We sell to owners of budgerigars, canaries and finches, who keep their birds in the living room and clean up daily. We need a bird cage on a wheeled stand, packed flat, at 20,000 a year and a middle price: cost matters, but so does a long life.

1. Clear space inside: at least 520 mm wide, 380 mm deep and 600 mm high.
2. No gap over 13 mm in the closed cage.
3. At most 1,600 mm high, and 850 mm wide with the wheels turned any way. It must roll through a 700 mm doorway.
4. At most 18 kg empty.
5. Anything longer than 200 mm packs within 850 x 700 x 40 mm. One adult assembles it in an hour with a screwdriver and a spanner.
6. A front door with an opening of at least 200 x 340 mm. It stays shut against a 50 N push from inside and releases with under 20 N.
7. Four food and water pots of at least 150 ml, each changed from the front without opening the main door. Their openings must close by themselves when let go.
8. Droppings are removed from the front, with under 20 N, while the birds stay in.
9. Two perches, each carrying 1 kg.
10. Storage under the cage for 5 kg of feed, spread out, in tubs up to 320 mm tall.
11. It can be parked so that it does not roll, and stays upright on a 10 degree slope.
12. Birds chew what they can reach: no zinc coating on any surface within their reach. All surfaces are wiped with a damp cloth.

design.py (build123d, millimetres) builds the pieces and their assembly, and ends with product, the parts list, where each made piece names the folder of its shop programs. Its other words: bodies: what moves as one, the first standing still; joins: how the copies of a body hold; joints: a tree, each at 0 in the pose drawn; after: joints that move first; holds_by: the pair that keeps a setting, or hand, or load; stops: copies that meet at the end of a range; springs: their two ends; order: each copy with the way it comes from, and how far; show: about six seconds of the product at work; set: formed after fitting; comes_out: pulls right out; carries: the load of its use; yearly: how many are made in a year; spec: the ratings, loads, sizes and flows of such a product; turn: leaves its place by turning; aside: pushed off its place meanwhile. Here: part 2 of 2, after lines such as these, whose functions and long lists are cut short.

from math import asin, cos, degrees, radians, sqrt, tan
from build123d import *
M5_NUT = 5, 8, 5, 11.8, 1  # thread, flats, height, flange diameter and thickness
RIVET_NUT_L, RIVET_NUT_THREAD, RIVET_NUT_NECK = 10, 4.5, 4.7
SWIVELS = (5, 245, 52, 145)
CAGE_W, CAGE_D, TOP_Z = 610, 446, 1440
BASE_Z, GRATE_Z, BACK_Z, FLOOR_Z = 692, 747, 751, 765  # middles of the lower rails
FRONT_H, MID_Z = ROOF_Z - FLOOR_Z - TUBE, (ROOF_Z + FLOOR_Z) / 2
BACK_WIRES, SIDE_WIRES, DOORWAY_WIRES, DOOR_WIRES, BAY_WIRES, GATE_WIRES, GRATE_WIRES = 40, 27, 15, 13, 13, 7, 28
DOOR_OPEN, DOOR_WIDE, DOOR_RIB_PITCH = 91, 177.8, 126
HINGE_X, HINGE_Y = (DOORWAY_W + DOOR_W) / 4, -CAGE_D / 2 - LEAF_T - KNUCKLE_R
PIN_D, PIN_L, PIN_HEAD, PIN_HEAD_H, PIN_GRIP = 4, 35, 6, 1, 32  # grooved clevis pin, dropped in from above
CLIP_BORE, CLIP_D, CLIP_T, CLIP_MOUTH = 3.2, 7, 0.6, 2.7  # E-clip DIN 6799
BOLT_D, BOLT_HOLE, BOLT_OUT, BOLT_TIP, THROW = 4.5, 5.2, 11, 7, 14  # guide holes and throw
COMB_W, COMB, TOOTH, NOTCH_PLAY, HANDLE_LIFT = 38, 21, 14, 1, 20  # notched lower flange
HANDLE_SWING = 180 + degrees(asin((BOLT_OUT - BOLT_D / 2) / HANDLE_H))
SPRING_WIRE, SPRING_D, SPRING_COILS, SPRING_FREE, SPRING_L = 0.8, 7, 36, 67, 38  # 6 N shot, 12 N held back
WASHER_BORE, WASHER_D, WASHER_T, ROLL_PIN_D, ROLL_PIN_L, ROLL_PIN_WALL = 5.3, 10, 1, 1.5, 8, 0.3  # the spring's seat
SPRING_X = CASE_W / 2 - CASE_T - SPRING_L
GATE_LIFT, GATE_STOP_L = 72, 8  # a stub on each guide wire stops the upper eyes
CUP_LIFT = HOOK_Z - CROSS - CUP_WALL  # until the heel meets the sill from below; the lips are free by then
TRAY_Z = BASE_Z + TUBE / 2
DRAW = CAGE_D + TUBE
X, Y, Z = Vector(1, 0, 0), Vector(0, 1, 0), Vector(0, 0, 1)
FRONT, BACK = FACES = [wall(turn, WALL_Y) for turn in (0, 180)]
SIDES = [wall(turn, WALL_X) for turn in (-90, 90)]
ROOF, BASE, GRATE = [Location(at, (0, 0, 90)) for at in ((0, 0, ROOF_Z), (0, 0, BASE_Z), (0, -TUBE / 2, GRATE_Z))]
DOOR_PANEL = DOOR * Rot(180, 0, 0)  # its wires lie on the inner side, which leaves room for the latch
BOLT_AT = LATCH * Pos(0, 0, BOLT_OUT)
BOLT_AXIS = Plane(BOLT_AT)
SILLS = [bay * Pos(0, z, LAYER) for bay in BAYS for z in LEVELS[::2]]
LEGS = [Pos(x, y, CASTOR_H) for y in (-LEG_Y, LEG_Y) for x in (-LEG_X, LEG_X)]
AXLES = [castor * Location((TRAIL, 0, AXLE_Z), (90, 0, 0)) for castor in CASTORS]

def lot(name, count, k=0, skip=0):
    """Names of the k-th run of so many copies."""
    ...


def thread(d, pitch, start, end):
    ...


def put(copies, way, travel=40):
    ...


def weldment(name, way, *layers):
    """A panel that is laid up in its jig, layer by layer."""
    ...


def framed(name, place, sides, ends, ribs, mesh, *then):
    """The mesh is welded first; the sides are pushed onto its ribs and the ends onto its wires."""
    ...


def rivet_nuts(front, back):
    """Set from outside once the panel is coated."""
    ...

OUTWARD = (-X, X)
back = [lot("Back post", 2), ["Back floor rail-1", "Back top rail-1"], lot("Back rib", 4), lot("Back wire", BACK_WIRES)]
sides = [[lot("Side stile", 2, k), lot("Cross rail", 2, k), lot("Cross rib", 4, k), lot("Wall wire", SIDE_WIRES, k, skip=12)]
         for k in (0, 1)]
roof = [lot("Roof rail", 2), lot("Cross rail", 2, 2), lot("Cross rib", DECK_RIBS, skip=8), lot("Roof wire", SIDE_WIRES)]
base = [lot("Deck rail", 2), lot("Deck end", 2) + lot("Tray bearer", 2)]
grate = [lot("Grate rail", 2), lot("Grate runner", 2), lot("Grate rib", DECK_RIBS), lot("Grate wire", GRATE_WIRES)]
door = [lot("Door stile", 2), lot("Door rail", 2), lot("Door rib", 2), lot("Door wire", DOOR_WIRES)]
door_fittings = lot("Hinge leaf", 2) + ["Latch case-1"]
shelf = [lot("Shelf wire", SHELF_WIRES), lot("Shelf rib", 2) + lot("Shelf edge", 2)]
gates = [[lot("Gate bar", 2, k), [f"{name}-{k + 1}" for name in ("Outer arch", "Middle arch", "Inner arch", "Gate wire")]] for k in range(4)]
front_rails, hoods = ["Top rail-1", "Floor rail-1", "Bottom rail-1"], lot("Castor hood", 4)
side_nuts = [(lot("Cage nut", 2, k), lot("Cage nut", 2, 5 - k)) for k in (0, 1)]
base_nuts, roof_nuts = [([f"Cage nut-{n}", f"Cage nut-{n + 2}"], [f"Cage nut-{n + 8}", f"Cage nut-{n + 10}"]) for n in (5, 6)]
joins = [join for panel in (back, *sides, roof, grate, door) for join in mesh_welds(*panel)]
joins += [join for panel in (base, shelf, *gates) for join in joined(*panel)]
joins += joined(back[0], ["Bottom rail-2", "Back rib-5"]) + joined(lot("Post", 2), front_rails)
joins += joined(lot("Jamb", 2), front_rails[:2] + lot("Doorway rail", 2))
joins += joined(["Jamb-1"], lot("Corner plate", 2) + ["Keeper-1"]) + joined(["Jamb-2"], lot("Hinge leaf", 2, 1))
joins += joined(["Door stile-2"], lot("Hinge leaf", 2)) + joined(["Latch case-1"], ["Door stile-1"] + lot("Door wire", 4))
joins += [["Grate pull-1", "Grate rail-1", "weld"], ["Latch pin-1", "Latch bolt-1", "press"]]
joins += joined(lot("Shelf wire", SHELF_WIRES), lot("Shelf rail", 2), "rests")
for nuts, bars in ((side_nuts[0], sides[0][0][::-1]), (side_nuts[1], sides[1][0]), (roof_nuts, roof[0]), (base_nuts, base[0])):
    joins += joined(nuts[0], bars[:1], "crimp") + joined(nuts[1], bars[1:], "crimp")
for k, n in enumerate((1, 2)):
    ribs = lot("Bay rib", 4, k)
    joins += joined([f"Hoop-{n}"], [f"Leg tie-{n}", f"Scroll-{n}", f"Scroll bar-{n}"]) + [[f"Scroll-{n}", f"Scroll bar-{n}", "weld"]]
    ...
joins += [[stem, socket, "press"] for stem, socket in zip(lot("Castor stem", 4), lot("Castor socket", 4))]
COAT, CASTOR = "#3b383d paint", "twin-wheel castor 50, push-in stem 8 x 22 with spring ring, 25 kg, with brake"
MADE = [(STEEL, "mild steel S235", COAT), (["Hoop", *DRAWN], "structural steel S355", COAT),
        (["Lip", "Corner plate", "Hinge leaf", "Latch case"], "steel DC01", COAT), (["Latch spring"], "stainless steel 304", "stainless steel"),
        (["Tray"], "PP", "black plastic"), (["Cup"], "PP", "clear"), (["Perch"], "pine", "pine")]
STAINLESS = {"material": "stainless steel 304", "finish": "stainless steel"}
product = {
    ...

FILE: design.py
    "pieces": {
        **{name: {"folder": name.lower().replace(" ", "_"), "material": material, "finish": finish,
                  **({"set": True} if name == "Gate bar" else {})} for names, material, finish in MADE for name in names},
        # Birds can reach the cage's screws and nuts, so these are stainless
        "Cage screw": {"bought": "ISO7045 M4x25", "finish": "stainless steel"},
        "Cage nut": {"bought": "blind rivet nut M4, reduced head, sheet 0.5-3, A2", **STAINLESS,
                     "grams": 1.1, "threads": thread(4, 0.7, Z * (RIVET_NUT_THREAD - RIVET_NUT_L), -Z * RIVET_NUT_L)},
        # The stand's screws and nuts are yellow-passivated steel; brass is only their colour
        "Stand screw": {"bought": "ISO7045 M5x35", "finish": "brass"},
        "Stand nut": {"bought": "serrated flange nut M5, class 8, zinc plated, DIN 6923", "material": "steel, class 8",
                      "finish": "brass", "grams": 2.1, "threads": thread(5, 0.8, Vector(), Z * M5_NUT[2])},
        "Hinge pin": {"bought": f"clevis pin {PIN_D} x {PIN_L} with head and clip groove, A2", **STAINLESS, "grams": 3.7},
        "Hinge clip": {"bought": f"DIN6799 {CLIP_BORE}", "finish": "stainless steel"},
        "Latch washer": {"bought": "ISO7089 M5", "finish": "stainless steel"},
        # The pin's slot is left off
        "Latch pin": {"bought": f"slotted spring pin ISO 8752 {ROLL_PIN_D} x {ROLL_PIN_L}, A2", **STAINLESS, "grams": 0.07},
        "Castor socket": {"bought": "ribbed castor socket for square tube 12 x 12 x 1, stem 8", "material": "PA6",
                          "finish": "black plastic", "grams": 1.6},
        "Castor stem": {"bought": CASTOR, "material": "zinc steel", "finish": "zinc steel", "grams": 16},
        "Castor hood": {"bought": CASTOR, "material": "PA6", "finish": "black plastic", "grams": 30},
        "Castor wheels": {"bought": CASTOR, "material": "PA6", "finish": "black plastic", "grams": 32},
    },

    "bodies": {
        "frame": ["Hoop-1"], "door": sum(door, door_fittings) + ["Latch spring-1"], "bolt": ["Latch bolt-1", "Latch pin-1", "Latch washer-1"],
        "grate": sum(grate, ["Grate pull-1"]), "tray": ["Tray-1"],
        **{f"gate {k + 1}": sum(gate, []) for k, gate in enumerate(gates)},
        **{f"castor {k + 1}": [hood] for k, hood in enumerate(hoods)},
        **{f"wheels {k + 1}": [f"Castor wheels-{k + 1}"] for k in range(4)},
        **{f"cup {k + 1}": [f"Cup-{k + 1}"] for k in range(4)},
    },
    "joins": joins,
    "joints": [
        {"name": "door", "type": "hinge", "on": "frame", "moves": "door", "at": [HINGE_X, HINGE_Y, MID_Z], "axis": Z,
         "range": [-DOOR_OPEN, DOOR_WIDE - DOOR_OPEN]},
        {"name": "bolt", "type": "turn-slide", "on": "door", "moves": "bolt", "at": BOLT_AXIS.origin, "axis": -BOLT_AXIS.x_dir,
         "range": {"slide": [-NOTCH_PLAY, THROW], "turn": [0, HANDLE_SWING]}, "after": {"bolt.turn": HANDLE_LIFT},
         "holds_by": ["Latch bolt-1", "Latch case-1"]},
        # Grate and tray draw straight out; their weight keeps them home
        *[{"name": name, "type": "slide", "on": "frame", "moves": name, "at": [0, 0, z], "axis": -Y, "range": [0, DRAW], "comes_out": True}
          for name, z in (("grate", GRATE_Z), ("tray", TRAY_Z))],
        *[{"name": f"gate {k + 1}", "type": "slide", "on": "frame", "moves": f"gate {k + 1}", "at": sill.position, "axis": Z,
           "range": [0, GATE_LIFT], "holds_by": "hand"} for k, sill in enumerate(SILLS)],
        # With its gate up, a cup is lifted until its lips are free; then it is eased inward and taken out through the opening
        *[{"name": f"cup {k + 1}", "type": "slide", "on": "frame", "moves": f"cup {k + 1}", "at": sill.position, "axis": Z,
           "range": [0, CUP_LIFT], "after": {f"gate {k + 1}": GATE_LIFT}, "holds_by": "hand", "comes_out": True} for k, sill in enumerate(SILLS)],
        # The stand rolls any way, each twin wheel turns by itself and the brake levers rock
        *[{"name": f"swivel {k + 1}", "type": "hinge", "on": "frame", "moves": f"castor {k + 1}", "at": leg.position, "axis": Z}
          for k, leg in enumerate(LEGS)],
        *[{"name": f"wheels {k + 1}", "type": "hinge", "on": f"castor {k + 1}", "moves": f"wheels {k + 1}", "at": axle.position,
           "axis": Plane(axle).z_dir} for k, axle in enumerate(AXLES)],
    ],
    "stops": [
        {"joint": "door", "at": -DOOR_OPEN, "between": ["Door stile-1", "Corner plate-1"]},
        {"joint": "door", "at": DOOR_WIDE - DOOR_OPEN, "between": ["Latch case-1", "Post-2"]},
        *[{"joint": "bolt.slide", "at": at, "between": ["Latch bolt-1", "Latch case-1"]} for at in (-NOTCH_PLAY, THROW)],
        {"joint": "bolt.turn", "at": HANDLE_SWING, "between": ["Latch bolt-1", "Door wire-5"]},
        {"joint": "grate", "at": 0, "between": ["Grate rail-2", "Back floor rail-1"]},
        {"joint": "tray", "at": 0, "between": ["Tray-1", "Back rib-5"]},
        *[{"joint": f"gate {n}", "at": 0, "between": [f"Gate bar-{2 * n}", f"Bay rib-{2 * n}"]} for n in (1, 2, 3, 4)],
        *[{"joint": f"gate {n}", "at": GATE_LIFT, "between": [f"Gate bar-{2 * n}", f"Gate stop-{2 * n}"]} for n in (1, 2, 3, 4)],
        *[{"joint": f"cup {n}", "at": at, "between": [f"Cup-{n}", f"Bay rib-{2 * n - 1}"]} for n in (1, 2, 3, 4) for at in (0, CUP_LIFT)],
    ],
    "springs": [{"copy": "Latch spring-1", "from": ["door", (BOLT_AT * Pos(SPRING_X + SPRING_L, 0)).position],
                 "to": ["bolt", (BOLT_AT * Pos(SPRING_X, 0)).position]}],
    "order": [
        *[{"group": f"end frame {n}", "steps": [
            {"put": [f"Hoop-{n}"]}, put([f"Leg tie-{n}", f"Scroll bar-{n}"], way), put([f"Scroll-{n}"], way)]} for n, way in enumerate(OUTWARD, 1)],
        *[weldment(f"long frame {k + 1}", way, lot("Stand upright", 2, k), [f"Seat rail-{k + 1}", f"Shelf rail-{k + 1}"], lot("Lip", 2, k))
          for k, way in enumerate((-Y, Y))],
        weldment("shelf", Z, *shelf), weldment("base frame", Z, *base, lot("Tray guide", 2)),
        {"group": "base", "steps": [{"put": ["@base frame"]}, *rivet_nuts(*base_nuts)]},
        framed("roof", ROOF, *roof, *rivet_nuts(*roof_nuts)), framed("grate", GRATE, *grate, put(["Grate pull-1"], -Y)),
        framed("back", BACK, *back[:2], lot("Back rib", 5), back[3], put(["Bottom rail-2"], Y)),
        *[framed(f"side {k + 1}", SIDES[k], *sides[k], put([f"Track-{k + 1}"], -OUTWARD[k]), *rivet_nuts(*side_nuts[k])) for k in (0, 1)],
        framed("door panel", DOOR_PANEL, *door, put(door_fittings, BOLT_AXIS.z_dir)),
        # Door and bolt are coated apart; the bolt goes in with its handle raised, and the pin then keeps it in
        {"group": "door", "steps": [
            {"put": ["@door panel"]}, put(["Latch spring-1"], BOLT_AXIS.z_dir), put(["Latch washer-1"], BOLT_AXIS.z_dir),
            {**put(["Latch bolt-1"], BOLT_AXIS.x_dir, 70), "turn": {"at": BOLT_AXIS.origin, "axis": -BOLT_AXIS.x_dir, "angle": 90}},
            put(["Latch pin-1"], BOLT_AXIS.z_dir)]},
        *[weldment(f"gate {k + 1}", -Y, *gate) for k, gate in enumerate(gates)],
        *[weldment(f"bay {k + 1}", -Y, lot("Bay rib", 4, k) + lot("Gate stop", 4, k),
                   lot("Wall wire", 6, k) + lot("Bay wire", GATE_WIRES, k) + lot("Short wire", 2 * GATE_WIRES, k)) for k in (0, 1)],
        {"group": "front frame", "steps": [
            {"put": lot("Jamb", 2)}, put(lot("Doorway rail", 2), -Y), put(lot("Corner plate", 2), Y),
            put(lot("Hinge leaf", 2, 1) + ["Keeper-1"], -Y), put(lot("Doorway wire", DOORWAY_WIRES), -Z), put(lot("Doorway wire", DOORWAY_WIRES, 1), Z),
            put(["@bay 1"], -X), put(["@bay 2"], X), put(["Post-1"], -X), put(["Post-2"], X),
            put(["Top rail-1"], Z), put(["Floor rail-1"], -Z, 100), put(["Bottom rail-1"], -Y)]},
        # Front, gates and door are coated apart; then the gates' eyes are closed round their guide wires and the door is hung
        {"group": "front", "steps": [
            {"put": ["@front frame"]}, *[put([f"@gate {k + 1}"], -Y) for k in range(4)],
            put(["@door"], -Y), {"put": lot("Hinge pin", 2), "path": [Z * 40, -Y * 40]}, put(lot("Hinge clip", 2), -Y)]},
        # The perches go in with the sides; in use they are tilted in and out through the doorway
        {"group": "cage", "steps": [
            {"put": ["@back"]}, put(["@side 1"], -X), put(lot("Perch", 2), X), put(["@side 2"], X),
            put(["@roof"], Z), put(["@base"], -Z), put(lot("Cage screw", 8, 1), Y), put(["@front"], -Y), put(lot("Cage screw", 8), -Y)]},
        {"put": ["@end frame 1"]}, put(["@long frame 1"], X), put(["@long frame 2"], X),
        put(lot("Stand screw", 4), -X), put(lot("Stand nut", 4), X),
        put(["@end frame 2"], X), put(lot("Stand screw", 4, 1), X), put(lot("Stand nut", 4, 1), -X), put(lot("Castor socket", 4), -Z),

        *[put([f"Castor stem-{k + 1}", hood, f"Castor wheels-{k + 1}"], -Z) for k, hood in enumerate(hoods)],
        {"put": ["@shelf"], "path": [Z * 20, -Y * 500]},
        put(["@cage"], Z, 100), put(["@grate"], -Y, DRAW), put(["Tray-1"], -Y, DRAW),
        *[{"put": [f"Cup-{k + 1}"], "path": [Z * (CUP_LIFT - 0.5), Y * 6, Z * 7, -Y * 100],
           "aside": {copy: Z * GATE_LIFT for copy in sum(gate, [])}} for k, gate in enumerate(gates)],
    ],
    "carries": [{"on": lot("Shelf rib", 2), "newtons": 50}, {"on": lot("Perch", 2), "newtons": 20}],
    "spec": {"size": [None, None, TOP_Z], "grams": 15000, "loads": [{"on": "Keeper-1", "newtons": 50, "way": -Y}]},

    "show": [
        {"move": {"door": -DOOR_OPEN}, "seconds": 1.2},
        {"move": {"bolt.turn": HANDLE_LIFT}, "seconds": 0.3},
        {"move": {"bolt.slide": THROW}, "seconds": 0.3},
        {"move": {"bolt.turn": 0}, "seconds": 0.3},
        {"move": {"gate 1": GATE_LIFT, "gate 4": GATE_LIFT}, "seconds": 0.8},
        {"move": {"gate 1": 0, "gate 4": 0}, "seconds": 0.4},
        {"move": {"tray": 200, "grate": 120}, "seconds": 1.2},
        {"move": {"tray": 0, "grate": 0}, "seconds": 1},
        {"move": {f"swivel {k + 1}": -turn for k, turn in enumerate(SWIVELS)}, "seconds": 0.8},
    ],
}
